Our university team needs an electric, radio-controlled cargo aeroplane for a student flying contest. It must lift four full drink bottles and a small glider, let the glider go in flight, and land to be loaded again. We build, fly and mend it ourselves, mostly with hand tools beside a paved strip in summer.

Bottles go on and off by hand, without tools. The radio and controls must stay alive when the motor's supply is cut. The aircraft travels in a van with 1,850 mm of floor, and its wing may come off for that. The glider's builders will fit whatever attachment we ask for.

It is a mid-priced aircraft: money matters, but so does finishing the season. The university workshop mills, turns, welds, saws, routs, laser-cuts, prints and lays up composites. Outside firms cast, mould, forge, bend, sinter, paint and plate.

| Need | Target or limit |
|---|---|
| Aircraft a year | 2 |
| Span | at most 1,829 mm (contest rule) |
| Length | at most 1,850 mm |
| Mass ready to fly, without payload | at most 6.5 kg |
| Bottles | four, 65 mm across, 210 mm long, 0.55 kg each |
| Glider | 0.25 kg |
| Motor power | 1,200 W at 22.2 V |
| Motor battery | at most 100 Wh (contest rule) |
| Static thrust | 45 N |
| Flight time | 5 minutes |
| Manoeuvres with payload | 3 g |
| Stalling speed with payload | at most 13 m/s |
| Touchdown with payload | 1 m/s sink |
| Air temperature | up to 40 °C |
| Motor disconnect | pulled from outside, at least 300 mm from the propeller |

## Design

**Nine kilograms on a limited span**

At the limits the aircraft weighs 6.5 + 2.2 + 0.25 = 8.95 kg, or 88 N. The rule caps the span, so I take 1,820 mm and find the lift in the chord. With a lift coefficient of 1.2, a 360 mm chord stalls at 13.5 m/s, which is too fast. A 430 mm chord gives 0.78 m² and 12.4 m/s. I double the 3 g manoeuvre for margin, so the wing is sized for 6 g, or 527 N.

**Where the bottles hang**

Two bottles abreast in the fuselage need 130 mm before any wall. They would also fill the space under the wing where the wing mount, boom root and glider release belong. I hang them under the wing instead, 329 and 508 mm off centre. The inner bottle then clears the 203 mm propeller radius by 93 mm. At 6 g the bottles also relieve the wing's root by 32 N × (0.329 + 0.508) m = 27 N m a side.

Each bottle snaps from below into an open C of sintered PA12. The bore is 62 mm for a 65 mm bottle, so it grips by 1.5 mm a side. A heel behind the base and a tongue at the shoulder stop it sliding. Its middle lies at 26 per cent of the chord, so loading hardly moves the balance. At 3 g a bottle pulls 16 N. I estimate the grip at 33 to 59 N in cool air and 21 to 33 N at 45 °C, still to be tested.

A 1 m/s touchdown pulls about 35 N, so on a very hot day the clamp alone could shed its bottle. A 20 mm hook-and-loop strap therefore passes through the pylon's window and round clamp and bottle, and is closed by hand. Each side of it carries 35 / (2 × cos 32°) = 21 N. About 260 of its 350 mm go round, which leaves 90 × 20 mm, or 18 cm², of overlap. At 5 N/cm², which I assume for worn hook and loop, that holds 90 N.

**One tube through the wing**

The van takes the whole wing, so I avoid a joint at the centre, where bending is highest. A carbon tube of 20 × 18 mm runs from tip to tip. With lift spread evenly, the root moment is 527 × 1.82 / 8 = 120 N m, or 93 N m after the bottles' relief. Over the tube's 270 mm³ that is 344 MPa with no help from the skins. I allow 500 MPa. A 16 × 14 mm tube would see 560 MPa.

Moulded carbon skins would need moulds that serve two aircraft a year. I use 0.6 mm birch plywood, laser-cut, steamed over a form and glued to routed foam. The nose radius is 12 mm, the tightest our forming takes. Foam that routs cleanly is heavy, so bays are cut right through it. They are 39 mm wide along most of the centre core and 93 mm near the tips, where bending is low.

**A short pod and a long tube**

A full-length fuselage shell would be large and heavy behind the wing. A pod of 597 mm and a 25 × 23 mm carbon boom do the same job. The tail has 0.19 m² at 0.81 m behind the wing, a volume coefficient of 0.46. A hard pull at 24 m/s, with a lift coefficient of 0.8, puts 353 Pa × 0.19 m² × 0.8 = 54 N on it: 54 × 0.78 m over 435 mm³ gives 97 MPa in the boom.

One PA12 saddle ties wing to boom. It takes four M5 wing bolts and a 3 mm cross pin through the boom. It sits between two plywood frames, so the thin shell is not the main path.

The shell is sintered PA12, 1.2 mm thick, in two halves with ribs built in. Its gear bolt openings are slotted, because long sintered pieces vary in length. Frames, tray and firewall are laser-cut plywood. Four of the frames slide along the tray and stop on its shoulders, so no jig is needed to space them.

The tail is light ribs and spruce under 0.1 mm polyester film, with a foam-cored fin. Mass saved there needs no counterweight in the nose.

**Thrust, and the ground below it**

One 16 × 8 inch propeller at 7,000 rpm gives about 45 N with a thrust coefficient of 0.1. Two motors would double the mounts and controllers without adding energy. The direct-drive motor turns 400 rpm per volt, so it gives 0.024 N m per ampere and 0.95 N m at 40 A. Peak is 1.4 N m at 60 A. An aluminium cross carries it on a 6 mm plywood firewall.

With the boom level the propeller clears the ground by only 31 mm. A nose wheel would hold it near that attitude, so I choose a tailwheel. The aircraft then stands 9° nose up with about 90 mm of clearance. Longer legs would add clearance, but also bending at the root under side loads.

The main gear is one bow of 3 mm 7075 aluminium, rolled to 115 mm radius. I estimate 0.095 mm/N a leg. At the design mass of 5.2 kg plus payload, or 7.65 kg, a level 1 m/s touchdown then deflects each leg 23 mm at 240 N. Stress at the bolts is 240 × 173 mm / 141 mm³ = 295 MPa, against a yield near 500 MPa.

**Six small servos**

Top speed is near the propeller's pitch speed, 0.203 m × 7,000 / 60 = 24 m/s, or 353 Pa. With a hinge moment coefficient of 0.01 per degree:

| Surface | Throw | Needs | Servo gives, lasting / peak |
|---|---|---|---|
| Aileron | 20° | 0.33 N m | 0.36 / 0.90 N m |
| Elevator half | 25° | 0.34 N m | 0.42 / 1.05 N m |
| Rudder | 25° | 0.32 N m | 0.33 / 0.83 N m |

One type of bought wing servo is meant for all of them. At the aileron and rudder its lasting torque is less than a tenth above an assumed need, so their hinge moments must be measured before release, and the throws cut if they are higher. The elevators have one each, since a joiner would have to pass through the tail mount. Bought nylon pin hinges are glued into spruce spars with blocks behind. The rudder steers the tailwheel through a 1.5 mm spring wire, which softens ground shocks before they reach the servo.

The sixth servo draws a 3 mm steel pin from the glider's lug. At 3 g the glider weighs 7.4 N, and the servo pulls 15 N lasting and 38 N peak. The 14 mm stroke leaves the pin 2 mm clear of the lug's slot.

**Two separate circuits**

A six-cell 4,500 mAh pack holds 99.9 Wh. It feeds an 80 A fuse, the arming plug and an 80 A controller. Pulling the plug through the hatch's opening cuts the motor only. A two-cell pack feeds the receiver and servos through a 10 A fuse; six stalled servos draw 7.2 A.

Aileron leads lie in channels in the wing and have slack to lift it. Tail leads run inside the boom to plugs behind a small cover.

The flight pack stands against a foam block cut 10 to 60 mm long. That range shifts the balance by 50 × 0.66 / 5.2 = 6 mm.

**Building and mending**

Frames, gear plate, release and saddle go on the tray, then the boom and the pod halves. Tail, gear and motor follow, then the finished wing with its pylons, clamps and bottle straps, and last the batteries and the hatch. In the field the wing, pylons, clamps, gear and cowl unscrew. A quarter turn opens the hatch to the batteries, fuses and controller.

**Check against the brief**

- Two a year: met; the wing skins need only simple forms, and the tailplane's film is shrunk onto its frame.
- Span: met, 1,820 of 1,829 mm.
- Length: met, 1,654 of 1,850 mm from nut to rudder.
- Mass: to be tested. The design mass is 5.2 kg. Dense foam and plywood may bring it to an estimated 5.8 kg, so it must be weighed.
- Bottles and glider: met for number and the bottles' size, with four clamps and one release. Loading by hand is to be tested. The glider's size isn't given, so its builders must be told of the 586 mm between the inner straps, and asked for a lug to suit the 8 × 10 mm slot and 3 mm pin.
- Power: met by the motor's short-time rating only. The motor is rated 1,200 W at 22.2 V, but that takes 54 A, above its lasting 40 A. This propeller draws an estimated 46 A, or 1,020 W, at full throttle. Whether short-time power is enough is for the team to answer; if not, the motor must be larger.
- Battery: met, 99.9 of 100 Wh nominal.
- Thrust: 45 N calculated, to be tested. In air at 40 °C, 7,000 rpm gives only 42 N; 45 N then takes 7,300 rpm at about the same current but 0.75 V more, so the test must show that the pack can drive the motor that fast; if not, a motor with more rpm per volt is needed.
- Five minutes: 40 A uses 3.3 of 4.5 Ah. Full throttle draws an estimated 46 A, above the motor's lasting rating, so it is for take-off and climb. To be tested.
- 3 g: to be tested. The spar is sized for twice that, but the saddle's inserts and the clamps' grip need a pull test.
- Stall: 12.4 m/s calculated at the mass limit, or 12.9 m/s in air at 40 °C, to be tested. If the lift coefficient proves to be below 1.18, the mass limit must come down.
- Touchdown: to be tested. A level landing leaves the propeller about 8 mm at 7.65 kg and about 6 mm at the mass limit, less the tyres' squash, so pilots must take off and land tail low. This stays open: the squash must be measured at 265 N a wheel, and the legs lengthened if it uses up the gap. In such a landing each bottle pulls about 35 N, which is above the estimated grip on a very hot day and near its low end in cool air, so a clamp alone can shed its bottle. The strap should hold it without the clamp, with 21 N a side against an estimated 90 N. Before release each strap must be pull-tested to 2 × 35 = 70 N without help from the clamp.
- 40 °C: to be tested on the clamps and the bottle straps, and on the motor, controller and flight pack, whose cooling isn't worked out yet.
- Disconnect: met, 338 mm behind the propeller against 300 mm, with the grip 17 mm proud of the hatch.
- Cost: not costed; sintered and bought pieces must be priced before release.

design.py (build123d, millimetres) builds the pieces and their assembly, and ends with product, the parts list, where each made piece names the folder of its shop programs. Its other words: bodies: what moves as one, the first standing still; joins: how the copies of a body hold; joints: a tree, each at 0 in the pose drawn; stops: copies that meet at the end of a range; loops: pins that close a linkage; followers: pushed along until they touch; rolls: how it runs on the floor; cables: drawn only; order: each copy with the way it comes from, and how far; show: about six seconds of the product at work; along: threaded on before the wire is fixed; limbs: a latch, tab or flap that bends as part of its piece; carries: the load of its use; yearly: how many are made in a year; spec: the ratings, loads, sizes and flows of such a product; drives: what moves each axis; tools: tool points with their payload; balances: it walks, flies, swims or balances. Part 1 of 4:

FILE: design.py
"""Electric cargo and glider-carrier aircraft of 1.82 m span.

Sizes are in the aircraft's frame: x forward from the wing's leading edge, y toward the left tip,
z up from the boom's axis. POSE stands it on its three wheels.
"""
import functools
import math
from collections import namedtuple

from build123d import *


GLUE = 0.1  # bond line
PLAY = 0.3  # end play of wheels, room round printed pieces
PLY, THICK_PLY, THIN_PLY = 3, 6, 2  # plywood

# ---- Wing: x from the leading edge, z from the flat underside
SPAN, CHORD = 1820, 430
WING_Z, INCIDENCE = 33, 1.5
NOSE_R = 12  # the tightest that plywood is rolled to
UNDER = [(175, 10), (30, 15), (NOSE_R, 65)]  # radius and turn, from the flat underside to the nose
OVER = [(NOSE_R, 53), (60, 17), (260, 20), (960, 13)]  # from the nose to the straight rear slope
SKIN = 0.6
UNDERLAP = 2  # the lower skins end under the upper ones, so far from the trailing edge
CORE_IN = SKIN + GLUE
CORE_END = 417  # the foam stops short of the trailing edge
JOINT_Y, BAND_Y = 305, (270, 345)
SPAR_X, SPAR_D, SPAR_WALL = -102, 20, 1
SPAR_Z = CORE_IN + SPAR_D / 2
BOLT_DX, BOLT_Y, BOLT_WELL = 18, 27, 10.5
BLOCK = (60, 12, 30)  # wing bolt block
CHANNEL = (12, 11)  # width and depth of the lead's channel
CUTTER_R = 5  # corners of routed pockets
BAY_R, NOSE_BAY, MAIN_BAY, EDGE_BAY = 10, (-89, -14), (-332, -115), (-402, -342)
# The webs stand closest where the wing bends most, so that the skins stay smooth at 6 g
CENTRE_BAYS, EDGE_BAYS = [(y, y + 39) for y in range(39, 260, 44)], [(39, 122), (127, 210), (215, 258)]
OUTER_BAYS = [(344, 377), (382, 415), (420, 456), (461, 493), (612, 656), (661, 705), (710, 803), (808, 901)]
AILERON_X, AILERON_Z, AILERON_ROOT = 345, 10, 272
AILERON_HINGES = (438, 744, 863)
AILERON_SERVO_X = -200

# ---- Pylons and bottle clamps
PYLON_X, PYLON_Y = -118, (329, 508)
PYLON = (52, 10, 68)  # strut: length, thickness, height
PYLON_FOOT, PYLON_SCREW_DX = (80, 20, 6), 33
PYLON_SILL = 20  # height of the window's lower edge, on which the bottle strap lies
HARD_POINT_H = 26
BOTTLE_D, CLAMP_BORE, CLAMP_L, CLAMP_DX = 65, 62, 76, -4  # half-litre drink bottle, 210 long
CLAMP_WALL, CLAMP_RISE = 3.8, 1.4
CLAMP_MOUTH, CLAMP_HOOP, CLAMP_WINDOW = 45, 14, (18, 117)  # half angle of the mouth; hoop width; window angles from the top
CLAMP_PAD, CLAMP_SCREW_DX = 6, 15
TONGUE_W, TONGUE_T, TONGUE = 22, 3.2, [19, (9, -70), (3, 80), 4]  # runs forward, curls down, and ends in a lip
HEEL_X, HEEL, HEEL_ARM = -95, (4, 18, 26), (14, 5)  # stop for the bottle's base, which puts its weight between the hoops

# ---- Hinges, horns, servos and pushrods
HINGE_GAP, HINGE_SPAR, HINGE_D, BEVEL = 1.7, 6, 4, 3
HINGE_SHANK, HINGE_BARBS, HINGE_BLOCK = 20, (5, 3, 0.45), (12, 9)  # barbs: number, pitch, depth; backing block: width, height
HORN_BLOCK, HORN_BLADE, HORN_FOOT, BUTTON_X = (40, 12), 2, 30, -27
SERVO = (30, 35, 10)  # thin wing servo
SERVO_OFFSET, SERVO_NECK, SERVO_ARM = 7.5, 3, 20  # shaft off the case's middle; case behind the arm; arm length
SERVO_LUGS = [(x, y) for x in (-18.5, 18.5) for y in (-12, -29)]
FRAME, FRAME_Y = (48, 57, 12), -17.5  # servo frame and its middle
COVER_T, COVER_SCREWS = 0.5, [(0, -42), (0, 7.8)]
LEAD_WAY = 9  # passes a servo's plug
ROD_D, ROD_SETBACK, ROD_THREAD, CLEVIS_HALF, CLEVIS_L = 2, 10.5, 11, 2.9, 18

# ---- Pod
POD_FRONT, POD_REAR, POD_HALF, POD_WALL, POD_EDGE = 352, -245, 48, 1.2, 7
POD_COVE = 9  # the wider inside corners make four longerons
BACK_R, BACK_X, BACK_Z = 500, 115, 62  # the back is one arc, highest here
BELLY_Z, BELLY_FLAT, BELLY_R = -80, (0, 120), (700, 7000)
SIDE_FLAT, SIDE_R = (-100, 150), (1200, 5000)
CONE_END = -400
COWL = [(371, 84, -1, -75, 5), (431, 40, -19, -60, 5)]  # x, width, top, bottom, corner
COWL_LIP, COWL_SCREW = 12, (345, 25)
HATCH_X, HATCH_W, HATCH_T, LEDGE, RIM = (58, 344), 66, 1.5, 4, 3.1
HATCH_RIB_X, HATCH_RIB_Y, HATCH_RIB_DEPTH, CATCH_L = (116, 310), 26, 9.5, 32
PORT_X, PORT_W = (66, 106), 38
LATCH_X, STRIP, LATCH_BAR, LATCH_SQUARE, LATCH_DROP = 178, (16, 82, 2), (10, 70, 3), 5, 11
DETENT, DETENT_X, DETENT_R = 0.5, 5.6, 1.5  # how far the latch bar's arms bend to pass the pips on the catches
MAGNET, MAGNET_X, MAGNET_Y, MAGNET_DEPTH = (6, 3), 331, 22, 4.2  # two pairs hold the hatch's front edge down with about 12 N
SWITCH_X, SWITCH_BODY, SWITCH_SCREW_Y, SWITCH_THROW = 23, (11, 24, 12), 17, 5

# ---- Inside the pod
FIREWALL_X, POD_RIB, SILL = 316, (2.5, 5), (3, 11.5)  # ribs and wing sills: thickness, width
FRAME_X = {"front": 110, "gear": 2, "saddle front": -70, "saddle rear": -137, "rear": POD_REAR}  # rear faces
NOSE_RIBS, STRINGER, STRINGER_Y = (180, 268), (1.2, 6), 16  # stiffen the battery bay
SEAM_LAP, SEAM_LAPS = 8, {-1: (116, 311), 1: (-236, -141)}  # the right half laps over the belly's seam in the front bay, the left in the rear bay
SHELL_DRIFT = 1.5  # room along the shell for the scatter of sintering
TRAY_Z, TRAY_REAR, TRAY_TAB = -44, -172, (16, 30)
TRAY_HALF, TRAY_STEPS, TRAY_LIP = 32, (36, 42), 6  # the tray widens in two steps, and each frame stops on a shoulder
GEAR_TAB = 20  # half width
# The pack stands against a foam block on the firewall. That is cut 10 to 60 long to balance the aircraft
BATTERY, SPACER, STRAPS_X, STRAP_W = (140, 45, 50), (36, 28, 25), (186, 236), 20
BATTERY_X = FIREWALL_X - SPACER[0] - BATTERY[0] / 2
RADIO_BATTERY, RADIO_BATTERY_AT = (56, 30, 16), (222, -23)  # x and z on the left side
CONTROLLER, CONTROLLER_AT = (68, 36, 16), (226, -44.4, -18)
RECEIVER, RECEIVER_AT, HEADER_X, PLUG_PITCH = (46, 28, 14), (-40, 26), 16, 2.54  # in the open bay under the wing; servo plugs at 0.1 inch
FUSE, FUSE_AT, RADIO_FUSE, RADIO_FUSE_AT = (26, 44, 22), (130, 24), (24, 10, 14), (198, 16)  # x and z on the right and the left side, under the hatch
XT90, XT90_PITCH = (21, 10.4, 18), 11  # XT90 socket
XT30, XT30_PITCH, RADIO_AT = (10.2, 5.2, 12), 5, (230, 16)  # XT30 socket of the radio battery, x and z on the left side
POWER_AT, ARMING_AT = (21, 26), (88, 36)  # battery socket y, z; arming socket x and its bracket's z
ARMING_GRIP, ARMING_HEAD = 30, (16, 27, 3)  # the plug is in for flight only, and then stands 17 proud of the hatch
BRACKET_HALF, BRACKET_SCREW_Y = 14, 8
SADDLE_PEG, SADDLE_PEG_Z = (4, 10), 21  # two steel dowels at each end clock the saddle in its frames
LATCH_SERVO_X, PIN_Z, PIN_D, PIN_L, PIN_EYE_X, PIN_TRAVEL, LINK_L = -34, -58, 3, 40, -93, 14, 53  # glider release
RELEASE_X, LUG_X, RELEASE_NECK, RELEASE_SOLE = (-133, -107), (-126, -118), 16, -75
RELEASE_SCREWS, RELEASE_BOSS, RELEASE_GRIP = [(sum(RELEASE_X) / 2, y) for y in (-10.5, 10.5)], 11, 7  # driven from below
PADS = [(x, y) for x in (-140, -104) for y in (-17, 17)]
LINK_OPENING = ((-58, -16), 22)  # in the belly, for the release link's screws
WING_SOCKET, WING_SOCKET_AT = (12, 7, 14), (-160, 22)

# ---- Motor and propeller
THRUST_Z, MOTOR_D, MOTOR_L, SHAFT_D = -39, 50, 62, 6
MOTOR_PCD, CROSS_PCD, CROSS_T = 30, 66, 3
DRIVER_PCD, DRIVER_FLANGE = 28, 4  # the propeller driver is bolted to the motor's bell
PHASES = [(-19, -2), (-19, 3.6), (-23.9, 0.8)]  # motor leads, y and z from the shaft
PROP_X, PROP_HUB, PROP_PITCH, PROP_ANGLE, BLADE_RAKE = 434, 12, 203, 29, 0.25  # 16 x 8 inch
BLADE = [(9, 17, 9), (28, 23, 7), (52, 35, 5), (78, 40, 4), (108, 36, 3.2), (138, 29, 2.5), (168, 20, 1.8), (192, 12, 1.2), (203, 6, 0.8)]  # radius, chord, thickness
NUT_D, NUT_L, NUT_TIP, NUT_HOLE, NUT_THREAD, NUT_CROSS = 16, 24, 5, 13.5, 11, 19

# ---- Gear
BOW_T, BOW_SEAT, BOW_R, BOW_ROOT = 3, 67, 115, (5, 108)
AXLE_X, AXLE_Z, BOW_END = 41, -233, 22  # with the boom level the propeller clears the ground by 31, by 27 at full load, and by 8 in a touchdown at 1 m/s
GEAR_BOLTS = [(x, y) for x in (25, 90) for y in (-28, 28)]
WHEEL_D, WHEEL_W, HUB_D = 80, 26, 32
AXLE_D, AXLE_L, AXLE_HEX, AXLE_STUD, AXLE_THREAD = 4, 32, (8, 3), 12, 10.4
COLLAR = (9, 5)
TAILWHEEL_D, TAILWHEEL_W, TAILWHEEL_X, TAILWHEEL_Z, LEG_D, LEG_R = 38, 12, -1076, -80, 3, 6

# ---- Boom and tail
BOOM_D, BOOM_WALL, BOOM_END, SOCKET = 25, 1, -885, 120
BOOM_PIN_D, BOOM_PINS = 3, [(SPAR_X, 30), (-872, 28)]  # x and length of the cross pins that clock the tail to the wing
MOUNT_X, MOUNT_HALF, MOUNT_TOP, MOUNT_WALL = (-1048, -852), 14, 14.6, 1.5
MOUNT_OPENING, MOUNT_COVER_SCREWS, MOUNT_LEAD_X = ((-968, -923), 8.5), (-973, -918.5), -959  # underneath, for the tail servos' plugs
TAIL_SOCKET, TAIL_SOCKET_X, TAIL_SOCKET_Y = (11, 4.6, 14), -928, (-5, 5, 0)  # right elevator, left elevator, rudder
FILM = 0.1  # polyester covering, glued to the closed frame and shrunk taut
FILM_IN = FILM + GLUE
TAIL_X, TAIL_HALF_SPAN, ELEVATOR_X, ELEVATOR_ROOT = -854, 380, -1008, 30
TAIL_NOSE, TAIL_FLAT, TAIL_TAPER = [(5, 55), (40, 27), (300, 8)], 52, (200, 5)
TAIL_SPARS, TAIL_SPAR_D, ELEVATOR_SERVO_X = (-893, -975), 8, -932
NOSE_DOWEL, EDGE_STICK, EDGE_FORK = 9.5, (25, 2), 7  # leading edge; trailing edge, which is let so far into the ribs
FIN_T, FIN_ROOT_X, FIN_TIP_X, FIN_TOP, RUDDER_X, RUDDER_FOOT = 15, -758, -978, 260, -1060, 20
FIN_SPARS, FIN_SPAR, RUDDER_SERVO_X = (-910, -1022), (5, 150), -975
RUDDER_HORN_Z, TILLER_Z, TILLER_L = 62, (2.3, 12.3), 15
STEER_D, STEER_X, STEER_Z = 1.5, (-4, -70), 9.8  # spring wire from the tiller to the rudder
TILLER_SCREW_Z, LEG_FLAT = TILLER_Z[0] + COLLAR[1] / 2, 1.1  # the set screw bears on a flat of the leg
ELEVATOR_POSE = {-1: 23, 1: -15}  # trailing edge up, right and left half

SIDES = (-1, 1)
HAND = {-1: "Right", 1: "Left"}
BASE = (Align.CENTER, Align.CENTER, Align.MIN)
HANG = (Align.CENTER, Align.CENTER, Align.MAX)


def sin(angle):
    return math.sin(math.radians(angle))


def cos(angle):
    return math.cos(math.radians(angle))


def tan(angle):
    return math.tan(math.radians(angle))


def sag(run, radius):
    return radius - math.sqrt(radius**2 - run**2)


def trace(start, heading, steps, inset=0):
    """A run of tangent lines and arcs, each step a length or (radius, degrees to the left), moved to the left by inset."""
    (x, z), run = start, []
    for step in steps:
        if isinstance(step, tuple):
            r, turn = math.copysign(*step), step[1]
            cx, cz = x - r * sin(heading), z + r * cos(heading)
            marks = [(cx + r * sin(a), cz - r * cos(a), a) for a in (heading, heading + turn / 2, heading + turn)]
        else:
            marks = [(x, z, heading), (x + step * cos(heading), z + step * sin(heading), heading)]
        run.append([(u - inset * sin(a), v + inset * cos(a)) for u, v, a in marks])
        x, z, heading = marks[-1]
    return run


def backward(run):
    return [points[::-1] for points in run[::-1]]


def section(run, plane=Plane.XZ):
    """The face inside a run; gaps between its parts are closed by lines."""
    with BuildSketch(plane) as sketch:
        with BuildLine():
            for points, following in zip(run, run[1:] + run[:1]):
                if len(points) > 3:
                    Spline(*points)
                elif len(points) == 3:
                    ThreePointArc(*points)
                elif len(points) == 2:
                    Line(*points)
                if math.dist(points[-1], following[0]) > 1e-6:
                    Line(points[-1], following[0])
        make_face()
    return sketch.sketch


def polygon(points, plane=Plane.XZ):
    return section([[point] for point in points], plane)


def strip(course, outer, thickness, plane=Plane.XZ):
    """The section of a sheet laid along a course."""
    return section(trace(*course, outer) + backward(trace(*course, outer + thickness)), plane)


def at_y(y):
    return Plane.XZ.offset(-y)


def slab(x, y, z, mode=Mode.ADD):
    """A box between pairs of coordinates."""
    with Locations((sum(x) / 2, sum(y) / 2, sum(z) / 2)):
        Box(abs(x[1] - x[0]), abs(y[1] - y[0]), abs(z[1] - z[0]), mode=mode)


def window(u, v, radius=0, mode=Mode.SUBTRACT):
    """A rectangle between pairs of coordinates, in the open sketch."""
    with Locations((sum(u) / 2, sum(v) / 2)):
        if radius:
            RectangleRounded(abs(u[1] - u[0]), abs(v[1] - v[0]), radius, mode=mode)
        else:
            Rectangle(abs(u[1] - u[0]), abs(v[1] - v[0]), mode=mode)


def both(half):
    return -half, half


def handed(part, side):
    """The left-hand piece as it is, or its mirror image for the right."""
    if side > 0:
        return part
    with BuildPart() as other:
        mirror(part, Plane.XZ)
    return other.part


# ======================================================================== wing
UNDER_RUN, NOSE_Z = trace((0, 0), 0, UNDER)[-1][-1]
OVER_X, OVER_Z = trace((0, NOSE_Z), 90, OVER)[-1][-1]
OVER_TOP = trace((0, NOSE_Z), 90, OVER[:3])[-1][-1][1]
SLOPE = sum(turn for _, turn in OVER) - 90
TIP_Y = SPAN / 2
WING_REAR = AILERON_X - HINGE_GAP
CORE_REAR = WING_REAR - HINGE_SPAR - GLUE
CENTRE_HALF = JOINT_Y - PLY / 2 - GLUE
OUTER_Y = (JOINT_Y + PLY / 2 + GLUE, TIP_Y - PLY - GLUE)
AILERON_Y, AILERON_SPAN = (AILERON_ROOT + TIP_Y) / 2, TIP_Y - AILERON_ROOT
NOTCH_Y = AILERON_ROOT - 1.5
WING_BOLTS = [(SPAR_X + dx, y) for dx in both(BOLT_DX) for y in both(BOLT_Y)]


def wing_top(x, inset=0):
    """Height of the straight rear slope."""
    return OVER_Z + (x - OVER_X) * tan(SLOPE) - inset / cos(SLOPE)


def under_course(rear):
    return (-rear, 0), 0, [rear - UNDER_RUN, *UNDER]


def over_course(rear, inset=0):
    return (0, NOSE_Z), 90, [*OVER, (rear + OVER_X + inset * sin(SLOPE)) / cos(SLOPE)]


def band_course():
    return trace((-UNDER_RUN, 0), 0, UNDER[:-1])[-1][-1], 90 - UNDER[-1][1], [UNDER[-1], *over_course(WING_REAR)[2]]


def airfoil(rear):
    """The wing's section under its skins."""
    return trace(*under_course(rear), CORE_IN) + trace(*over_course(rear, CORE_IN), CORE_IN)


def upper_points(rear):
    """Points on a core's upper surface, a degree apart, from the nose to the straight slope."""
    start, heading, steps = over_course(rear)
    run = trace(start, heading, [(radius, 1) for radius, turn in steps[:-1] for _ in range(turn)], CORE_IN)
    return [run[0][0], *[points[-1] for points in run]]


def core_section(rear, plane):
    """The airfoil with one fair curve over its back."""
    run, nose = airfoil(rear), sum(turn for _, turn in OVER[:2])
    return section([*run[:-3], upper_points(rear)[nose:], run[-1]], plane)


def spar_notch():
    r = SPAR_D / 2 + GLUE
    return section([[(SPAR_X + r, -1)], [(SPAR_X + r, SPAR_Z), (SPAR_X, SPAR_Z + r), (SPAR_X - r, SPAR_Z)], [(SPAR_X - r, -1)]])


def core_pockets(outer):
    """Pockets in a core's underside: x from and to, y from and to, top."""
    lead = (AILERON_SERVO_X - CHANNEL[0] / 2, AILERON_SERVO_X + CHANNEL[0] / 2)
    if not outer:
        half = BLOCK[0] / 2 + CUTTER_R + 1
        blocks = [((SPAR_X - half, SPAR_X + half), (y - BLOCK[1] / 2 - GLUE, y + BLOCK[1] / 2 + GLUE), CORE_IN + BLOCK[2] + GLUE) for y in both(BOLT_Y)]
        return [*blocks, (lead, both(CENTRE_HALF + 2 * CUTTER_R), CHANNEL[1])]
    half, thick = PYLON_FOOT[0] / 2 + CUTTER_R + 1, PYLON_FOOT[1] / 2 + GLUE
    points = [((PYLON_X - half, PYLON_X + half), (y - thick, y + thick), CORE_IN + HARD_POINT_H + GLUE) for y in PYLON_Y]
    x, y = AILERON_SERVO_X - SERVO_OFFSET, AILERON_Y + FRAME_Y
    servo = ((x - FRAME[0] / 2 - GLUE, x + FRAME[0] / 2 + GLUE), (y - FRAME[1] / 2 - GLUE, y + FRAME[1] / 2 + GLUE), FRAME[2] + GLUE)
    hinges = [((-CORE_REAR - CUTTER_R - 1, MAIN_BAY[0] + CUTTER_R + 1), (y - HINGE_BLOCK[0] / 2 - GLUE, y + HINGE_BLOCK[0] / 2 + GLUE), AILERON_Z + HINGE_BLOCK[1] / 2 + GLUE) for y in AILERON_HINGES]
    return [*points, *hinges, servo, (lead, (OUTER_Y[0] - 2 * CUTTER_R, y), CHANNEL[1])]


def core_bays(outer):
    """Bays right through a core: x from and to, y from and to."""
    if outer:
        beside = [(x, y) for x in (NOSE_BAY, (-177, MAIN_BAY[1])) for y in ((523, 562), (567, 607))]
        beside += [((MAIN_BAY[0], -238), (545, 607)), ((MAIN_BAY[0], -183), (498, 540)), ((MAIN_BAY[0], -170), (312, 339)), ((-66, NOSE_BAY[1]), (312, 339))]
        return [(x, y) for x in (NOSE_BAY, MAIN_BAY) for y in OUTER_BAYS] + beside
    rows = [(x, (2.5, 34)) for x in ((-60, NOSE_BAY[1]), (MAIN_BAY[0], -144))]
    rows += [(x, y) for x in (NOSE_BAY, MAIN_BAY) for y in CENTRE_BAYS] + [(EDGE_BAY, y) for y in EDGE_BAYS]
    return [(EDGE_BAY, both(34)), *rows, *[(x, (-y[1], -y[0])) for x, y in rows]]


def core_blank(rear, ends, pockets, bays):
    with BuildPart() as core:
        extrude(core_section(rear, at_y(ends[0])), ends[1] - ends[0], dir=(0, 1, 0))
        extrude(spar_notch(), TIP_Y, both=True, mode=Mode.SUBTRACT)
        for x, y, top in pockets:
            with BuildSketch():
                window(x, y, CUTTER_R, Mode.ADD)
            extrude(amount=top, mode=Mode.SUBTRACT)
        with BuildSketch():
            for x, y in bays:
                window(x, y, BAY_R, Mode.ADD)
        extrude(amount=60, mode=Mode.SUBTRACT)
    return core.part


def core_notches():
    """Room for the hinge spars at both ends of the centre core."""
    return [((-CHORD - 20, -CORE_REAR), (side * (NOTCH_Y - CUTTER_R), side * (JOINT_Y + 20))) for side in SIDES]


def make_centre_core():
    with BuildPart() as core:
        add(core_blank(CORE_END, both(CENTRE_HALF), core_pockets(False), core_bays(False)))
        with BuildSketch():
            for x, y in core_notches():
                window(x, y, CUTTER_R, Mode.ADD)
            with Locations(*WING_BOLTS):
                Circle(BOLT_WELL / 2)
        extrude(amount=60, mode=Mode.SUBTRACT)
    return core.part


def make_left_core():
    return core_blank(CORE_REAR, OUTER_Y, core_pockets(True), core_bays(True))


def make_right_core():
    return handed(make_left_core(), -1)


def servo_window(x, y):
    """The opening for a servo frame whose shaft lies at x and whose arm lies at y."""
    with BuildSketch() as opening:
        with Locations((x - SERVO_OFFSET, y + FRAME_Y)):
            RectangleRounded(FRAME[0] + 2 * PLAY, FRAME[1] + 2 * PLAY, CUTTER_R + PLAY)
    return opening.sketch


def centre_skin_cuts(lower):
    with BuildSketch() as cuts:
        for side in SIDES:
            window((-CHORD - 10, -WING_REAR), (side * NOTCH_Y, side * (JOINT_Y + 10)), mode=Mode.ADD)
        with Locations(*WING_BOLTS):
            Circle(2.75 if lower else BOLT_WELL / 2)
        if lower:
            with Locations((AILERON_SERVO_X, 0)):
                SlotOverall(70, CHANNEL[0], rotation=90)  # the aileron leads drop into the pod
    return cuts.sketch


def outer_skin_cuts():
    with BuildSketch() as cuts:
        add(servo_window(AILERON_SERVO_X, AILERON_Y))
        with Locations(*[(PYLON_X + dx, y) for y in PYLON_Y for dx in both(PYLON_SCREW_DX)]):
            Circle(1.7)
    return cuts.sketch


def wrapped(course, thickness, ends, cuts=None, depth=60, outer=0):
    """A sheet along a course between two stations, less cut-outs that run from z = -20 up to depth."""
    with BuildPart() as sheet:
        extrude(strip(course, outer, thickness, at_y(ends[0])), ends[1] - ends[0], dir=(0, 1, 0))
        if cuts:
            extrude(Pos(0, 0, -20) * cuts, 20 + depth, dir=(0, 0, 1), mode=Mode.SUBTRACT)
    return sheet.part


CENTRE_SKIN_Y, OUTER_SKIN_Y = both(JOINT_Y - GLUE / 2), (JOINT_Y + GLUE / 2, TIP_Y)
OUTER_SKIN_HALF = (OUTER_SKIN_Y[1] - OUTER_SKIN_Y[0]) / 2
BAND_HALF = (BAND_Y[1] - BAND_Y[0]) / 2


def make_centre_upper_skin():
    return wrapped(over_course(CHORD), SKIN, CENTRE_SKIN_Y, centre_skin_cuts(False))


def make_centre_lower_skin():
    return wrapped(under_course(CHORD - UNDERLAP), SKIN, CENTRE_SKIN_Y, centre_skin_cuts(True))


def make_outer_upper_skin():
    return wrapped(over_course(WING_REAR), SKIN, both(OUTER_SKIN_HALF))


def make_left_lower_skin():
    return wrapped(under_course(WING_REAR), SKIN, OUTER_SKIN_Y, outer_skin_cuts())


def make_right_lower_skin():
    return handed(make_left_lower_skin(), -1)


def make_joint_band():
    return wrapped(band_course(), SKIN, both(BAND_HALF), outer=-CORE_IN)


def make_joint_rib():
    with BuildPart() as rib:
        with BuildSketch(Plane.XZ):
            add(section(airfoil(CORE_REAR), Plane.XY))
            for x, z in (((-78, -30), (9, 28)), ((-182, -126), (9, 39)), ((-300, -218), (8, 22))):
                window(x, z, 5)
            window((AILERON_SERVO_X - CHANNEL[0] / 2, AILERON_SERVO_X + CHANNEL[0] / 2), (-5, CHANNEL[1]), 3)
        extrude(amount=PLY / 2, both=True)
        extrude(spar_notch(), PLY, both=True, mode=Mode.SUBTRACT)
    return rib.part


def make_tip_rib():
    with BuildPart() as rib:
        extrude(section(airfoil(WING_REAR)), PLY / 2, both=True)
    return rib.part


def make_bolt_block():
    with BuildPart() as block:
        slab((SPAR_X - BLOCK[0] / 2, SPAR_X + BLOCK[0] / 2), both(BLOCK[1] / 2), (CORE_IN, CORE_IN + BLOCK[2]))
        extrude(spar_notch(), BLOCK[1], both=True, mode=Mode.SUBTRACT)
        with Locations(*[(SPAR_X + dx, 0) for dx in both(BOLT_DX)]):
            Hole(2.75)
    return block.part


def make_hard_point():  # hooks over the spar
    half, top = PYLON_FOOT[0] / 2, CORE_IN + HARD_POINT_H
    with BuildPart() as block:
        outline = [(PYLON_X - half, CORE_IN), (PYLON_X + half, CORE_IN), (PYLON_X + half, 12), (SPAR_X + 9, top), (SPAR_X - 12, top), (PYLON_X - half, 12)]
        extrude(polygon(outline), PYLON_FOOT[1] / 2, both=True)
        extrude(polygon([(SPAR_X - 15, 4), (SPAR_X - 15, 20), (PYLON_X - 25, 12), (PYLON_X - 25, 4)]), PYLON_FOOT[1], both=True, mode=Mode.SUBTRACT)
        extrude(spar_notch(), PYLON_FOOT[1], both=True, mode=Mode.SUBTRACT)
        with Locations(*[(PYLON_X + dx, 0, CORE_IN) for dx in both(PYLON_SCREW_DX)]):
            Cylinder(2, 9, align=BASE, mode=Mode.SUBTRACT)  # M3 heat-set insert
    return block.part


# Hinge spars and control surfaces lie about their hinge: y along it, the surface toward -x, its horn toward -z.
Spar = namedtuple("Spar", "outline ends holes")
SPAR_BACK, HINGE_REACH = HINGE_GAP + HINGE_SPAR, HINGE_GAP + HINGE_SHANK


def aileron_top(x, inset=CORE_IN):
    return wing_top(x - AILERON_X, inset) - AILERON_Z


AILERON_FLOOR = CORE_IN - AILERON_Z
AILERON_CHORD, AILERON_NOSE = CHORD - AILERON_X, HINGE_GAP + 0.6
AILERON_HOLES = [y - AILERON_Y for y in AILERON_HINGES]
WING_HINGE_SPAR = Spar([(HINGE_GAP, AILERON_FLOOR), (SPAR_BACK, AILERON_FLOOR), (SPAR_BACK, aileron_top(SPAR_BACK)), (HINGE_GAP, aileron_top(HINGE_GAP))],
                       (-AILERON_SPAN / 2, OUTER_Y[1] - AILERON_Y), AILERON_HOLES)
AILERON_SPAR = Spar([(-SPAR_BACK, AILERON_FLOOR), (-HINGE_GAP - BEVEL, AILERON_FLOOR), (-HINGE_GAP, -3), (-HINGE_GAP, 3), (-AILERON_NOSE, aileron_top(-AILERON_NOSE)),
                     (-SPAR_BACK, aileron_top(-SPAR_BACK))],
                    both(AILERON_SPAN / 2), AILERON_HOLES)
AILERON_CORE = (AILERON_X - CORE_END, -SPAR_BACK - GLUE)
HORN_SLOT = ((-HORN_BLOCK[0] - CUTTER_R - 1, 10), both(HORN_BLOCK[1] / 2 + GLUE))
HINGE_SLOTS = [((-HINGE_REACH, 0), (y - HINGE_BLOCK[0] / 2 - GLUE, y + HINGE_BLOCK[0] / 2 + GLUE)) for y in sorted({side * y for side in SIDES for y in AILERON_HOLES})]
AILERON_BAYS = [((-60, -15), sorted(side * y for y in ends)) for side in SIDES for ends in ((13, 66), (72, 125), (131, 175), (181, 244), (250, 311))]


def spruce(spar):
    """A spruce strip, drilled for its pin hinges."""
    with BuildPart() as stick:
        extrude(polygon(spar.outline, at_y(spar.ends[0])), spar.ends[1] - spar.ends[0], dir=(0, 1, 0))
        for y in spar.holes:
            with Locations((0, y, 0)):
                Cylinder(HINGE_D / 2, 3 * HINGE_REACH, rotation=(0, 90, 0), mode=Mode.SUBTRACT)
    return stick.part


HINGE_BACKING = Spar([(x, side * HINGE_BLOCK[1] / 2) for x, side in ((SPAR_BACK + GLUE, -1), (HINGE_REACH, -1), (HINGE_REACH, 1), (SPAR_BACK + GLUE, 1))], both(HINGE_BLOCK[0] / 2), (0,))


def make_hinge_block():  # behind a spar, it takes the barbs of a hinge
    return spruce(HINGE_BACKING)


def make_left_hinge_spar():
    return spruce(WING_HINGE_SPAR)


def make_right_hinge_spar():
    return handed(make_left_hinge_spar(), -1)


def make_left_aileron_spar():
    return spruce(AILERON_SPAR)


def make_right_aileron_spar():
    return handed(make_left_aileron_spar(), -1)


def make_aileron_core():
    rear, front = AILERON_CORE
    with BuildPart() as core:
        extrude(polygon([(rear, AILERON_FLOOR), (front, AILERON_FLOOR), (front, aileron_top(front)), (rear, aileron_top(rear))]), AILERON_SPAN / 2, both=True)
        with BuildSketch():
            for x, y in (HORN_SLOT, *HINGE_SLOTS):
                window(x, y, CUTTER_R, Mode.ADD)
            for x, y in AILERON_BAYS:
                window(x, y, BAY_R, Mode.ADD)
        extrude(amount=20, both=True, mode=Mode.SUBTRACT)
    return core.part


def panel(width, span, thickness, slot=False, hole=None, horn_y=0):
    """The flat skin of a control surface, from its front edge at x = 0, with the horn's slot or the button's hole."""
    with BuildPart() as skin:
        with BuildSketch():
            window((-width, 0), both(span / 2), mode=Mode.ADD)
            if slot:
                window((HINGE_GAP + BEVEL - HORN_FOOT - 1, 1), (horn_y - HORN_BLADE / 2 - PLAY, horn_y + HORN_BLADE / 2 + PLAY))
            if hole:
                with Locations((hole, horn_y)):
                    Circle(1.25, mode=Mode.SUBTRACT)
        extrude(amount=thickness)
    return skin.part


def make_aileron_upper_skin():
    return panel((AILERON_CHORD - AILERON_NOSE) / cos(SLOPE), AILERON_SPAN, SKIN)


def make_aileron_lower_skin():
    return panel(AILERON_CHORD - UNDERLAP - HINGE_GAP - BEVEL, AILERON_SPAN, SKIN, slot=True)


def horn(top, floor, height, seat=None, hinge=False):
    """A block that fills the surface behind its spar, and a blade whose eye lies under the hinge."""
    front, rear = -SPAR_BACK - GLUE, -HORN_BLOCK[0]
    clear = floor(-HINGE_GAP - BEVEL) - 1
    with BuildPart() as part:
        extrude(polygon([(rear, floor(rear)), (front, floor(front)), (front, top(front)), (rear, top(rear))]), HORN_BLOCK[1] / 2, both=True)
        with BuildSketch(Plane.XZ):
            add(polygon([(-HORN_FOOT, floor(-HORN_FOOT) + 1), (-HORN_FOOT, floor(-HORN_FOOT) - 1), (-2, -height - 2), (2, -height + 2), (-7, clear), (front, clear), (front, floor(front) + 1)], Plane.XY))
            with Locations((0, -height)):
                Circle(3)
                Circle(ROD_D / 2 + 0.1, mode=Mode.SUBTRACT)
        extrude(amount=HORN_BLADE / 2, both=True)
        if seat:
            with Locations(seat):
                Hole(0.9, 7.5)
        if hinge:  # the hinge in line with it is glued into the block
            Cylinder(HINGE_D / 2 + GLUE, 2 * (HINGE_REACH + PLAY), rotation=(0, 90, 0), mode=Mode.SUBTRACT)
    return part.part


AILERON_HORN = AILERON_Z - FRAME[2] / 2 + SERVO_ARM


def make_aileron_horn():
    return horn(aileron_top, lambda x: AILERON_FLOOR, AILERON_HORN)


# ======================================================================== pylons
def make_pylon():
    length, thick, height = PYLON
    with BuildPart() as pylon:
        with BuildSketch():
            RectangleRounded(PYLON_FOOT[0], PYLON_FOOT[1], 5)
        extrude(amount=-PYLON_FOOT[2])
        with BuildSketch():
            RectangleRounded(length, thick, 3)
        extrude(amount=-height)
        with BuildSketch(Plane.XZ):
            window(both(length / 2 - 8), (-height + PYLON_SILL, -9), 6, Mode.ADD)  # lightening, and the bottle strap's way
        extrude(amount=thick, both=True, mode=Mode.SUBTRACT)
        with Locations(*[(dx, 0) for dx in both(PYLON_SCREW_DX)]):
            Hole(1.7)
        with Locations(*[(dx, 0, -height) for dx in both(CLAMP_SCREW_DX)]):
            Cylinder(2, 9, align=BASE, mode=Mode.SUBTRACT)  # M3 heat-set insert
    return pylon.part


CLAMP_TOP, CLAMP_SEAT = BOTTLE_D / 2 + CLAMP_PAD, BOTTLE_D / 2 + 0.5


def make_bottle_clamp():
    """An open C that a bottle snaps into from below; it lies lengthwise between the heel at its base and the tongue on its shoulder."""
    r, outer, front = CLAMP_BORE / 2, CLAMP_BORE / 2 + CLAMP_WALL, CLAMP_L / 2
    lip = (outer - CLAMP_RISE * cos(CLAMP_MOUTH)) * cos(CLAMP_MOUTH)
    with BuildPart() as clamp:
        with BuildSketch(Plane.YZ):
            with Locations((0, CLAMP_RISE)):
                Circle(outer)
            add(polygon([(-13, r - 2), (13, r - 2), (9, CLAMP_TOP), (-9, CLAMP_TOP)], Plane.XY))
            Circle(r, mode=Mode.SUBTRACT)
            add(polygon([(0, 0), (-50 * tan(CLAMP_MOUTH), -50), (50 * tan(CLAMP_MOUTH), -50)], Plane.XY), mode=Mode.SUBTRACT)
        extrude(amount=front, both=True)
        with BuildSketch(Plane.XZ):
            window(both(front + GLUE), (0.4 - lip, 2 * outer), 9, Mode.ADD)
        extrude(amount=2 * outer, both=True, mode=Mode.INTERSECT)
        middle, half = sum(CLAMP_WINDOW) / 2, (CLAMP_WINDOW[1] - CLAMP_WINDOW[0]) / 2
        for side in SIDES:
            for reach in (r / 3, CLAMP_TOP):
                with BuildSketch(Plane((0, 0, 0), x_dir=(1, 0, 0), z_dir=(0, side * sin(middle), cos(middle))).offset(reach)):
                    RectangleRounded(CLAMP_L - 2 * CLAMP_HOOP, 2 * reach * tan(half), 10)
            loft(ruled=True, mode=Mode.SUBTRACT)
        extrude(strip(((front - 4, CLAMP_TOP - 0.5 - TONGUE_T / 2), 0, TONGUE), -TONGUE_T / 2, TONGUE_T), TONGUE_W / 2, both=True)
        slab((HEEL_X - HEEL[0], CLAMP_HOOP - front), both(HEEL_ARM[0] / 2), (CLAMP_TOP - HEEL_ARM[1], CLAMP_TOP))
        with BuildSketch(Plane.YZ.offset(HEEL_X)):
            window(both(HEEL[1] / 2), (CLAMP_TOP - HEEL[2], CLAMP_TOP), 1.5, Mode.ADD)
        extrude(amount=-HEEL[0])
        with Locations(*[Pos(dx - CLAMP_DX, 0, CLAMP_SEAT) * Rot(180, 0, 0) for dx in both(CLAMP_SCREW_DX)]):
            CounterSinkHole(1.7, 3.36, CLAMP_PAD, 90)
            Cylinder(3.36, 3, align=BASE, mode=Mode.SUBTRACT)
    return clamp.part


def make_bottle_strap():
    """A hook-and-loop strap through the pylon's window and round clamp and bottle, about the middle of the clamp's outside."""
    r, half, top = CLAMP_BORE / 2 + CLAMP_WALL, PYLON[1] / 2, CLAMP_TOP + PYLON_SILL - CLAMP_RISE
    lean = math.degrees(math.asin(r / math.hypot(half, top)) - math.atan2(half, top))

    def loop(grow):
        edge, y, z = half + grow * tan((90 - lean) / 2), (r + grow) * cos(lean), (r + grow) * sin(lean)
        return section([[(edge, top + grow), (-edge, top + grow)], [(-y, z), (0, -r - grow), (y, z)]], Plane.XY)

    with BuildPart() as band:
        with BuildSketch(Plane.YZ):
            add(loop(1))
            add(loop(0), mode=Mode.SUBTRACT)
        extrude(amount=STRAP_W / 2, both=True)
    return band.part


# ======================================================================== pod
WING = Pos(0, 0, WING_Z) * Rot(0, -INCIDENCE, 0)
BOW_Y = BOW_SEAT + BOW_R + BOW_T
FLOOR_Z = BELLY_Z + POD_WALL + GLUE
TRAY_UNDER = TRAY_Z - PLY


def pod_back(x):
    return BACK_Z - sag(x - BACK_X, BACK_R)


def pod_belly(x):
    return BELLY_Z + sag(min(x - BELLY_FLAT[0], 0), BELLY_R[0]) + sag(max(x - BELLY_FLAT[1], 0), BELLY_R[1])


def pod_side(x):
    return POD_HALF - sag(min(x - SIDE_FLAT[0], 0), SIDE_R[0]) - sag(max(x - SIDE_FLAT[1], 0), SIDE_R[1])


def wing_seat(x):
    return WING_Z + x * tan(INCIDENCE)


def on_back(x):
    """A place on the pod's back, z square to it."""
    return Pos(x, 0, pod_back(x)) * Rot(0, math.degrees(math.asin((x - BACK_X) / BACK_R)), 0)


def on_side(side, x, z):
    """A place inside a side of the pod, z square to it and inward."""
    lean = math.degrees(math.asin(max(x - SIDE_FLAT[1], 0) / SIDE_R[1]))
    return Pos(x, side * (pod_side(x) - POD_WALL - GLUE), z) * Rot(0, 0, -side * lean) * Rot(90 * side, 0, 0)


def belly_course():
    rear, front = POD_REAR - 5, POD_FRONT + 5
    tuck, chin = [math.degrees(math.asin(run / radius)) for run, radius in zip((BELLY_FLAT[0] - rear, front - BELLY_FLAT[1]), BELLY_R)]
    return (rear, pod_belly(rear)), -tuck, [(BELLY_R[0], tuck), BELLY_FLAT[1] - BELLY_FLAT[0], (BELLY_R[1], chin)]


def crown(top, bottom):
    """The layer between two depths under the pod's back, seen from the side."""
    return strip(((BACK_X + BACK_R * sin(30), BACK_Z - BACK_R * (1 - cos(30))), 150, [(BACK_R, 43)]), top, bottom - top)


def pod_body(inset, corner):
    """The pod, a little longer than it is trimmed to."""
    rear, front = POD_REAR - 5, POD_FRONT + 5
    turn = lambda run, radius: math.degrees(math.asin(run / radius))
    brow, nape = turn(front - BACK_X, BACK_R), turn(BACK_X, BACK_R)
    belly = trace(*belly_course(), inset)
    back = trace((front, pod_back(front)), 180 - brow, [(BACK_R, brow + nape), (100, -nape), -rear - 100 * sin(nape)], inset)
    waist, nose = turn(SIDE_FLAT[0] - rear + 5, SIDE_R[0]), turn(front + 5 - SIDE_FLAT[1], SIDE_R[1])
    flank = trace((rear - 5, -pod_side(rear - 5)), -waist, [(SIDE_R[0], waist), SIDE_FLAT[1] - SIDE_FLAT[0], (SIDE_R[1], nose)], inset)
    with BuildPart() as body:
        extrude(section(belly + back), POD_HALF + 5, both=True)
        extrude(section(flank + backward([[(x, -y) for x, y in points] for points in flank]), Plane.XY), 100, both=True, mode=Mode.INTERSECT)
        fillet([e for e in body.edges() if abs((e % 0.5).X) > 0.8], corner)
    return body.part


def wing_room():
    """The wing's underside and all above it."""
    with BuildPart() as room:
        extrude(WING * section(trace(*under_course(CHORD), -2 * GLUE) + [[(2 * GLUE, 80)], [(-CHORD, 80)]]), 2 * POD_HALF, both=True)
    return room.part


def hatch_plan(grow):
    with BuildSketch() as plan:
        window((HATCH_X[0] - grow, HATCH_X[1] + grow), both(HATCH_W / 2 + grow), max(3 + grow, 2), Mode.ADD)
    return plan.sketch


def hatch_layer(top, bottom, grow):
    with BuildPart() as layer:
        extrude(crown(top, bottom), POD_HALF, both=True)
        extrude(hatch_plan(grow), 100, both=True, mode=Mode.INTERSECT)
    return layer.part


CATCH_Y, CATCH_W = HATCH_W / 2 - LEDGE / 2 + 1.5, LEDGE + 2.6
COWL_FLOOR = pod_belly(POD_FRONT) + POD_WALL + PLAY
COWL_SEAT = pod_belly(COWL_SCREW[0]) - 0.6


def pod_rib(x):
    """A rib round the belly and up both sides."""
    edges = (x, 2 * pod_side(x), 40, pod_belly(x), POD_EDGE)
    with BuildPart() as rib:
        extrude(ring(*edges, POD_WALL / 2), POD_RIB[0])
        extrude(ring(*edges, POD_WALL + POD_RIB[1]), POD_RIB[0], mode=Mode.SUBTRACT)
        slab((x, x + POD_RIB[0]), both(POD_HALF), (0, 40), Mode.SUBTRACT)
        if x in NOSE_RIBS:  # the seam's lap slides in under it
            add(belly_strip(SEAM_LAPS[-1], (0, SEAM_LAP + PLAY), 0, 2 * POD_WALL + PLAY), mode=Mode.SUBTRACT)
    return rib.part


def wing_sill():
    """A flange inside the right side's top edge, which stiffens it and seats the wing."""
    waist = math.degrees(math.asin((SIDE_FLAT[0] - POD_REAR + 5) / SIDE_R[0]))
    course = (POD_REAR - 5, -pod_side(POD_REAR - 5)), -waist, [(SIDE_R[0], waist), -UNDER_RUN - SIDE_FLAT[0]]
    with BuildPart() as sill:
        extrude(strip(course, POD_WALL / 2, SILL[1], Plane.XY), WING_Z, dir=(0, 0, 1))
        split(bisect_by=Plane(WING).offset(-SILL[0]), keep=Keep.TOP)
    return sill.part


def switch_deck():
    """The back is thicker round the switch, from the gear frame to the hatch's rim."""
    with BuildPart() as deck:
        extrude(crown(POD_WALL / 2, RIM), HATCH_W / 2 + 3, both=True)
        slab((FRAME_X["gear"] + PLY + GLUE, HATCH_X[0] + 3), both(POD_HALF), (0, BACK_Z), Mode.INTERSECT)
    return deck.part


def belly_strip(x, y, outer, inner):
    """A strip along the belly, between two depths from its outside."""
    with BuildPart() as part:
        extrude(strip(belly_course(), outer, inner - outer, at_y(min(y))), abs(y[1] - y[0]), dir=(0, 1, 0))
        slab(x, both(POD_HALF), both(100), Mode.INTERSECT)
    return part.part


@functools.cache
def pod_shell():
    with BuildPart() as shell:
        add(pod_body(0, POD_EDGE))
        add(pod_body(POD_WALL, POD_COVE), mode=Mode.SUBTRACT)
        add([handed(wing_sill(), side) for side in SIDES])
        slab((POD_REAR, POD_FRONT), both(60), both(100), Mode.INTERSECT)
        add(wing_room(), mode=Mode.SUBTRACT)
        for x in (FIREWALL_X - GLUE - POD_RIB[0], FIREWALL_X + THICK_PLY + GLUE, *NOSE_RIBS):
            add(pod_rib(x))
        stop = POD_REAR + PLY + GLUE
        for side in SIDES:  # stringers of the battery bay, and the rear frame's stops
            add(belly_strip((FRAME_X["front"] + PLY + SHELL_DRIFT, FIREWALL_X - 1), (side * STRINGER_Y, side * (STRINGER_Y + STRINGER[0])), POD_WALL / 2, POD_WALL + STRINGER[1]))
            slab((stop, stop + PLY), (side * (pod_side(stop) - 4), side * (pod_side(stop) - 0.4)), (-15, 15))
        add([hatch_layer(POD_WALL / 2, RIM, 3), switch_deck()])
        add(hatch_layer(-1, HATCH_T + GLUE, 0.6), mode=Mode.SUBTRACT)
        add(hatch_layer(-2, 6, -LEDGE), mode=Mode.SUBTRACT)
        with Locations(*[on_back(LATCH_X) * Pos(0, y, GLUE - LATCH_DROP) for y in both(CATCH_Y)]):
            Box(CATCH_L, CATCH_W, LATCH_DROP - 2.4, align=BASE)  # catches of the latch bar
        with Locations(*[on_back(LATCH_X) * Pos(-side * DETENT_X, side * CATCH_Y, DETENT_R - DETENT - LATCH_DROP) for side in SIDES]):
            Cylinder(DETENT_R, CATCH_W - 1, rotation=(90, 0, 0))
        for side in SIDES:
            with Locations(on_back(MAGNET_X)):  # brackets of the hatch's magnets
                slab(both(MAGNET[0] / 2 + 1.5), (side * (MAGNET_Y - 5), side * (CATCH_Y + 3)), (-MAGNET_DEPTH - PLAY - MAGNET[1] - 1.3, -MAGNET_DEPTH - PLAY))
                slab(both(MAGNET[0] / 2 + 1.5), (side * (CATCH_Y - 3), side * (CATCH_Y + 3)), (-MAGNET_DEPTH - 1, -2.4))
                with Locations((0, side * MAGNET_Y, -MAGNET_DEPTH - PLAY)):
                    Cylinder(MAGNET[0] / 2 + GLUE, MAGNET[1], align=HANG, mode=Mode.SUBTRACT)
        with Locations(on_back(SWITCH_X)):
            with Locations(*[(0, y, -POD_WALL / 2) for y in both(SWITCH_SCREW_Y)]):
                Cylinder(3, 5, align=HANG)
                Hole(0.9, 7)
            Box(SWITCH_BODY[0] + 2 * PLAY, SWITCH_BODY[1] + 2 * PLAY, 10, mode=Mode.SUBTRACT)
        with Locations(*[(COWL_SCREW[0], y, COWL_SEAT) for y in both(COWL_SCREW[1])]):
            Cylinder(4, COWL_FLOOR - COWL_SEAT, align=BASE)
            Cylinder(1.25, 10, mode=Mode.SUBTRACT)
        neck = RELEASE_SCREWS[1][1] + RELEASE_BOSS / 2 + 1
        slab((RELEASE_X[0] - SHELL_DRIFT, RELEASE_X[1] + SHELL_DRIFT), both(neck), (BELLY_Z, PIN_Z), Mode.SUBTRACT)
        with BuildSketch(Plane.XY.offset(BELLY_Z)):
            window(LINK_OPENING[0], both(LINK_OPENING[1]), 8, Mode.ADD)
            with Locations(*GEAR_BOLTS):
                SlotCenterToCenter(2 * SHELL_DRIFT, 5)
        extrude(amount=10, both=True, mode=Mode.SUBTRACT)
    return shell.part


def controller_pad():
    """A flat inside the right side, where the speed controller is reached through the hatch."""
    x, y, z = CONTROLLER_AT
    with BuildPart() as pad:
        add(pod_body(POD_WALL / 2, POD_EDGE))
        slab((x - CONTROLLER[0] / 2, x + CONTROLLER[0] / 2), (-POD_HALF, y - GLUE), (z - CONTROLLER[1] / 2, z + CONTROLLER[1] / 2), Mode.INTERSECT)
    return pad.part


def pod_half(side):
    with BuildPart() as half:
        add(pod_shell())
        split(bisect_by=Plane.XZ, keep=Keep.TOP if side < 0 else Keep.BOTTOM)
        add(belly_strip(SEAM_LAPS[side], both(SEAM_LAP), POD_WALL + GLUE, 2 * POD_WALL + GLUE))  # glued to the other half
        add(belly_strip(SEAM_LAPS[side], (side * 0.5, side * SEAM_LAP), POD_WALL / 2, 1.5 * POD_WALL))
        if side < 0:
            add(controller_pad())
    return half.part


def make_right_pod_half():
    return pod_half(-1)


def make_left_pod_half():
    return pod_half(1)


def ring(x, width, top, bottom, corner, inset=0):
    with BuildSketch(Plane.YZ.offset(x)) as sketch:
        window(both(width / 2 - inset), (bottom + inset, top - inset), max(corner - inset, 1), Mode.ADD)
    return sketch.sketch


def make_cowl():
    rows = [(POD_FRONT + GLUE, 2 * pod_side(POD_FRONT), pod_back(POD_FRONT), pod_belly(POD_FRONT), POD_EDGE), *COWL]
    lip = (2 * (pod_side(POD_FRONT) - POD_WALL - PLAY), pod_back(POD_FRONT) - RIM - GLUE, COWL_FLOOR, POD_COVE)
    with BuildPart() as cowl:
        loft([ring(*row) for row in rows], ruled=True)
        inner = [(POD_FRONT + 2, *rows[0][1:]), COWL[0], (COWL[1][0] - 2, *COWL[1][1:])]
        loft([ring(*row, 1.5) for row in inner], ruled=True, mode=Mode.SUBTRACT)
        extrude(ring(POD_FRONT + 1, *lip), -COWL_LIP - 1)
        extrude(ring(POD_FRONT + 3, *lip, POD_WALL), -COWL_LIP - 3, mode=Mode.SUBTRACT)
        with Locations(*[(COWL_SCREW[0], y, COWL_FLOOR) for y in both(COWL_SCREW[1])]):
            Cylinder(3, 6, align=BASE)
            Cylinder(0.9, 14, mode=Mode.SUBTRACT)
        with Locations((COWL[1][0], 0, THRUST_Z)):
            Cylinder(14, 8, rotation=(0, 90, 0), mode=Mode.SUBTRACT)
        with BuildSketch(Plane.XY.offset(THRUST_Z - 15)):
            window((384, 408), both(14), 6, Mode.ADD)  # cooling air inlet in the chin
        extrude(amount=-25, mode=Mode.SUBTRACT)
    return cowl.part

def make_tail_cone():
    front = (POD_REAR - GLUE, 2 * pod_side(POD_REAR), wing_seat(POD_REAR) - 0.5, pod_belly(POD_REAR), POD_EDGE)
    rows = [front, (-320, 58, 21, -22, 12), (CONE_END, 29, 14.5, -14.5, 14)]
    with BuildPart() as cone:
        loft([ring(*row) for row in rows])
        loft([ring(x + dx, *row, 1.5) for dx, (x, *row) in zip((-2, 0, 10), rows)], mode=Mode.SUBTRACT)
        extrude(ring(*front, 6), -3, mode=Mode.SUBTRACT)
        with Locations((CONE_END, 0, 0)):
            Cylinder(BOOM_D / 2 + GLUE, 30, rotation=(0, 90, 0), mode=Mode.SUBTRACT)
        with BuildSketch(Plane.XY.offset(-15)):
            window((-300, -262), both(16), 8, Mode.ADD)  # cooling air outlet
        extrude(amount=-25, mode=Mode.SUBTRACT)
    return cone.part


LATCH = on_back(LATCH_X)


def make_hatch():
    with BuildPart() as hatch:
        for y in both(HATCH_RIB_Y):  # ribs that keep its ends down in the airstream
            extrude(Pos(0, y, 0) * crown(HATCH_T / 2, HATCH_RIB_DEPTH), HATCH_T / 2, both=True)
        slab(HATCH_RIB_X, both(HATCH_W), both(100), Mode.INTERSECT)
        add(hatch_layer(0, HATCH_T, 0))
        r = PORT_W / 2
        extrude(section([[(PORT_X[0], -r)], [(PORT_X[1] - r, -r), (PORT_X[1], 0), (PORT_X[1] - r, r)], [(PORT_X[0], r)]], Plane.XY), 100, both=True, mode=Mode.SUBTRACT)
        with Locations(LATCH):
            with Locations((0, 0, -1)):
                Cylinder(9, LATCH_DROP - 1.7, align=HANG)  # seat of the wave washer
            Hole(4.2, LATCH_DROP)
        with BuildSketch(Plane(LATCH).offset(-1)):  # stops the latch bar, shut and open
            window(*[(LATCH_BAR[0] / 2 + GLUE, 14)] * 2, mode=Mode.ADD)
            Circle(9 + PLAY, mode=Mode.SUBTRACT)
        extrude(amount=1 - LATCH_DROP - LATCH_BAR[2])
        with Locations(*[on_back(MAGNET_X) * Pos(0, y, -MAGNET_DEPTH) for y in both(MAGNET_Y)]):
            Cylinder(MAGNET[0] / 2 + 1.5, MAGNET_DEPTH - 1, align=BASE)
            Cylinder(MAGNET[0] / 2 + GLUE, MAGNET[1], align=BASE, mode=Mode.SUBTRACT)
    return hatch.part


def make_latch_strip():
    with BuildPart() as bar:
        with BuildSketch():
            RectangleRounded(STRIP[0], STRIP[1], 1)
            Rectangle(LATCH_SQUARE + 0.2, LATCH_SQUARE + 0.2, mode=Mode.SUBTRACT)
        extrude(amount=STRIP[2])
    return bar.part


def make_latch_bar():  # turns under the catches at the sides of the hatch opening
    with BuildPart() as bar:
        with BuildSketch(Plane.XY.offset(-LATCH_DROP)):
            SlotOverall(LATCH_BAR[1], LATCH_BAR[0], rotation=90)
            Circle(9)
        extrude(amount=-LATCH_BAR[2])
        chamfer(bar.edges().group_by(Axis.Z)[-1], 0.8)
        Cylinder(4, LATCH_DROP, align=HANG)
        Box(LATCH_SQUARE, LATCH_SQUARE, STRIP[2] - GLUE, align=BASE)
        Hole(0.9)
    return bar.part


def frame_outline(x, thickness=PLY, bore=BOOM_D + 2 * GLUE):
    """What fits inside the shell between x and x + thickness."""
    faces, inside = (x, x + thickness), POD_WALL + GLUE
    half = min(map(pod_side, faces)) - inside
    bottom = max(map(pod_belly, faces)) + inside + (0.1 if x < 0 else 0)
    with BuildSketch() as outline:
        if x < 0:
            window(both(half), (bottom, 60), POD_COVE + 0.5, Mode.ADD)
            window(both(60), (wing_seat(x) - PLAY, 70))
            for side in SIDES:
                window((side * (half - SILL[1]), side * 60), (wing_seat(x) - SILL[0] - PLAY, 70))
            Circle(bore / 2, mode=Mode.SUBTRACT)
        else:
            top = min(map(pod_back, faces)) - (RIM + 2 * PLAY if x > HATCH_X[0] else inside + GLUE)
            window(both(half), (bottom, top), POD_COVE + 0.5, Mode.ADD)
    return outline.sketch


def tray_slot(half):
    """A frame slides along the tray on this slot, whose lips hold the tray's edges."""
    window(both(half + GLUE), (TRAY_UNDER - GLUE, TRAY_Z + GLUE))
    window(both(half - TRAY_LIP), (TRAY_Z, -30))


def gear_notch():
    window(both(GEAR_TAB + GLUE), (BELLY_Z, FLOOR_Z + THICK_PLY + GLUE))


CROSS_HOLES = [(CROSS_PCD / 2 * cos(a), CROSS_PCD / 2 * sin(a)) for a in (45, 135, 225, 315)]
MOTOR_HOLES = [(MOTOR_PCD / 2 * cos(a), MOTOR_PCD / 2 * sin(a)) for a in (45, 135, 225, 315)]


def make_firewall():
    with BuildPart() as wall:
        with BuildSketch(Plane.YZ):
            add(frame_outline(FIREWALL_X, THICK_PLY))
            with Locations((0, THRUST_Z)):
                Circle(6.5, mode=Mode.SUBTRACT)
                with Locations(*CROSS_HOLES):
                    Circle(2.25, mode=Mode.SUBTRACT)
                with Locations((0, -19)):
                    SlotOverall(22, 11, mode=Mode.SUBTRACT)  # cooling air
            window(both(13), (-16, 2), 5)
            for side in SIDES:
                window((side * (TRAY_TAB[0] - GLUE), side * (TRAY_TAB[1] + GLUE)), (TRAY_UNDER - GLUE, -27))  # the tray's tab lies on the sill of this air way
        extrude(amount=THICK_PLY)
    return wall.part


def make_front_frame():  # carries the battery's socket and the arming bracket
    with BuildPart() as frame:
        with BuildSketch(Plane.YZ):
            add(frame_outline(FRAME_X["front"]))
            tray_slot(TRAY_HALF)
            window(both(39), (-40, 9), 6)
            window((-38, -18), (16, 48), 6)
            window(both(38), (-66, -53), 5)
            with Locations(POWER_AT):
                Rectangle(XT90[1] + 2 * GLUE, XT90[0] + 2 * GLUE, mode=Mode.SUBTRACT)
            with Locations(*[(y, ARMING_AT[1] + 8) for y in both(BRACKET_SCREW_Y)]):
                Circle(1.6, mode=Mode.SUBTRACT)
            gear_notch()
        extrude(amount=PLY)
    return frame.part


def make_gear_frame():
    with BuildPart() as frame:
        with BuildSketch(Plane.YZ):
            add(frame_outline(FRAME_X["gear"]))
            tray_slot(TRAY_STEPS[0])
            window(both(38), (-40, 38), 8)
            window(both(36), (-66, -53), 5)
            gear_notch()
        extrude(amount=PLY)
    return frame.part


def saddle_frame(x, front):
    """The boom passes through the rear one and stops against the front one."""
    with BuildPart() as frame:
        with BuildSketch(Plane.YZ):
            add(frame_outline(x, bore=BOOM_D - 2 * BOOM_WALL) if front else frame_outline(x))
            tray_slot(TRAY_STEPS[0] if front else TRAY_HALF)
            window(both(38), (-40, -19), 5)
            for side in SIDES:
                window((side * 20, side * 38), (-12, 8), 5)
            with Locations(*[(y, SADDLE_PEG_Z) for y in both(BOLT_Y)]):
                Circle(SADDLE_PEG[0] / 2 + GLUE, mode=Mode.SUBTRACT)
            if front:  # for the release's link
                window(both(30), (-67, -51.5), 5)
                window(both(5), (BELLY_Z, -60))
        extrude(amount=PLY)
    return frame.part


def make_front_saddle_frame():
    return saddle_frame(FRAME_X["saddle front"], True)


def make_rear_saddle_frame():
    return saddle_frame(FRAME_X["saddle rear"], False)


def make_rear_frame():
    with BuildPart() as frame:
        with BuildSketch(Plane.YZ):
            add(frame_outline(FRAME_X["rear"]))
            for side in SIDES:
                window((side * 18, side * 30), (-26, 17), 5)
        extrude(amount=PLY)
    return frame.part


def make_tray():
    with BuildPart() as tray:
        with BuildSketch():
            window((TRAY_REAR, FIREWALL_X - GLUE), both(TRAY_HALF), mode=Mode.ADD)
            for (rear, front), half in zip((("saddle rear", "front"), ("saddle front", "gear")), TRAY_STEPS):
                window((FRAME_X[rear] + PLY + GLUE, FRAME_X[front] - GLUE), both(half), mode=Mode.ADD)
            for side in SIDES:
                window((FIREWALL_X - 1, FIREWALL_X + THICK_PLY - 0.5), (side * TRAY_TAB[0], side * TRAY_TAB[1]), mode=Mode.ADD)
                for x in STRAPS_X:
                    window((x - STRAP_W / 2 - 1, x + STRAP_W / 2 + 1), (side * BATTERY[1] / 2, side * 40))
            for x, half in (((14, 52), 22), ((62, 100), 22), ((122, 166), 13), ((256, 304), 10), ((-100, -76), 20), ((LATCH_SERVO_X - 12, LATCH_SERVO_X + 12), 3)):
                window(x, both(half), 2.5)
            with Locations(*RELEASE_SCREWS):
                Circle(2.25, mode=Mode.SUBTRACT)
        extrude(amount=PLY)
    return tray.part


def make_battery_spacer():
    with BuildPart() as spacer:
        Box(SPACER[0] - GLUE, *SPACER[1:], align=BASE)
    return spacer.part
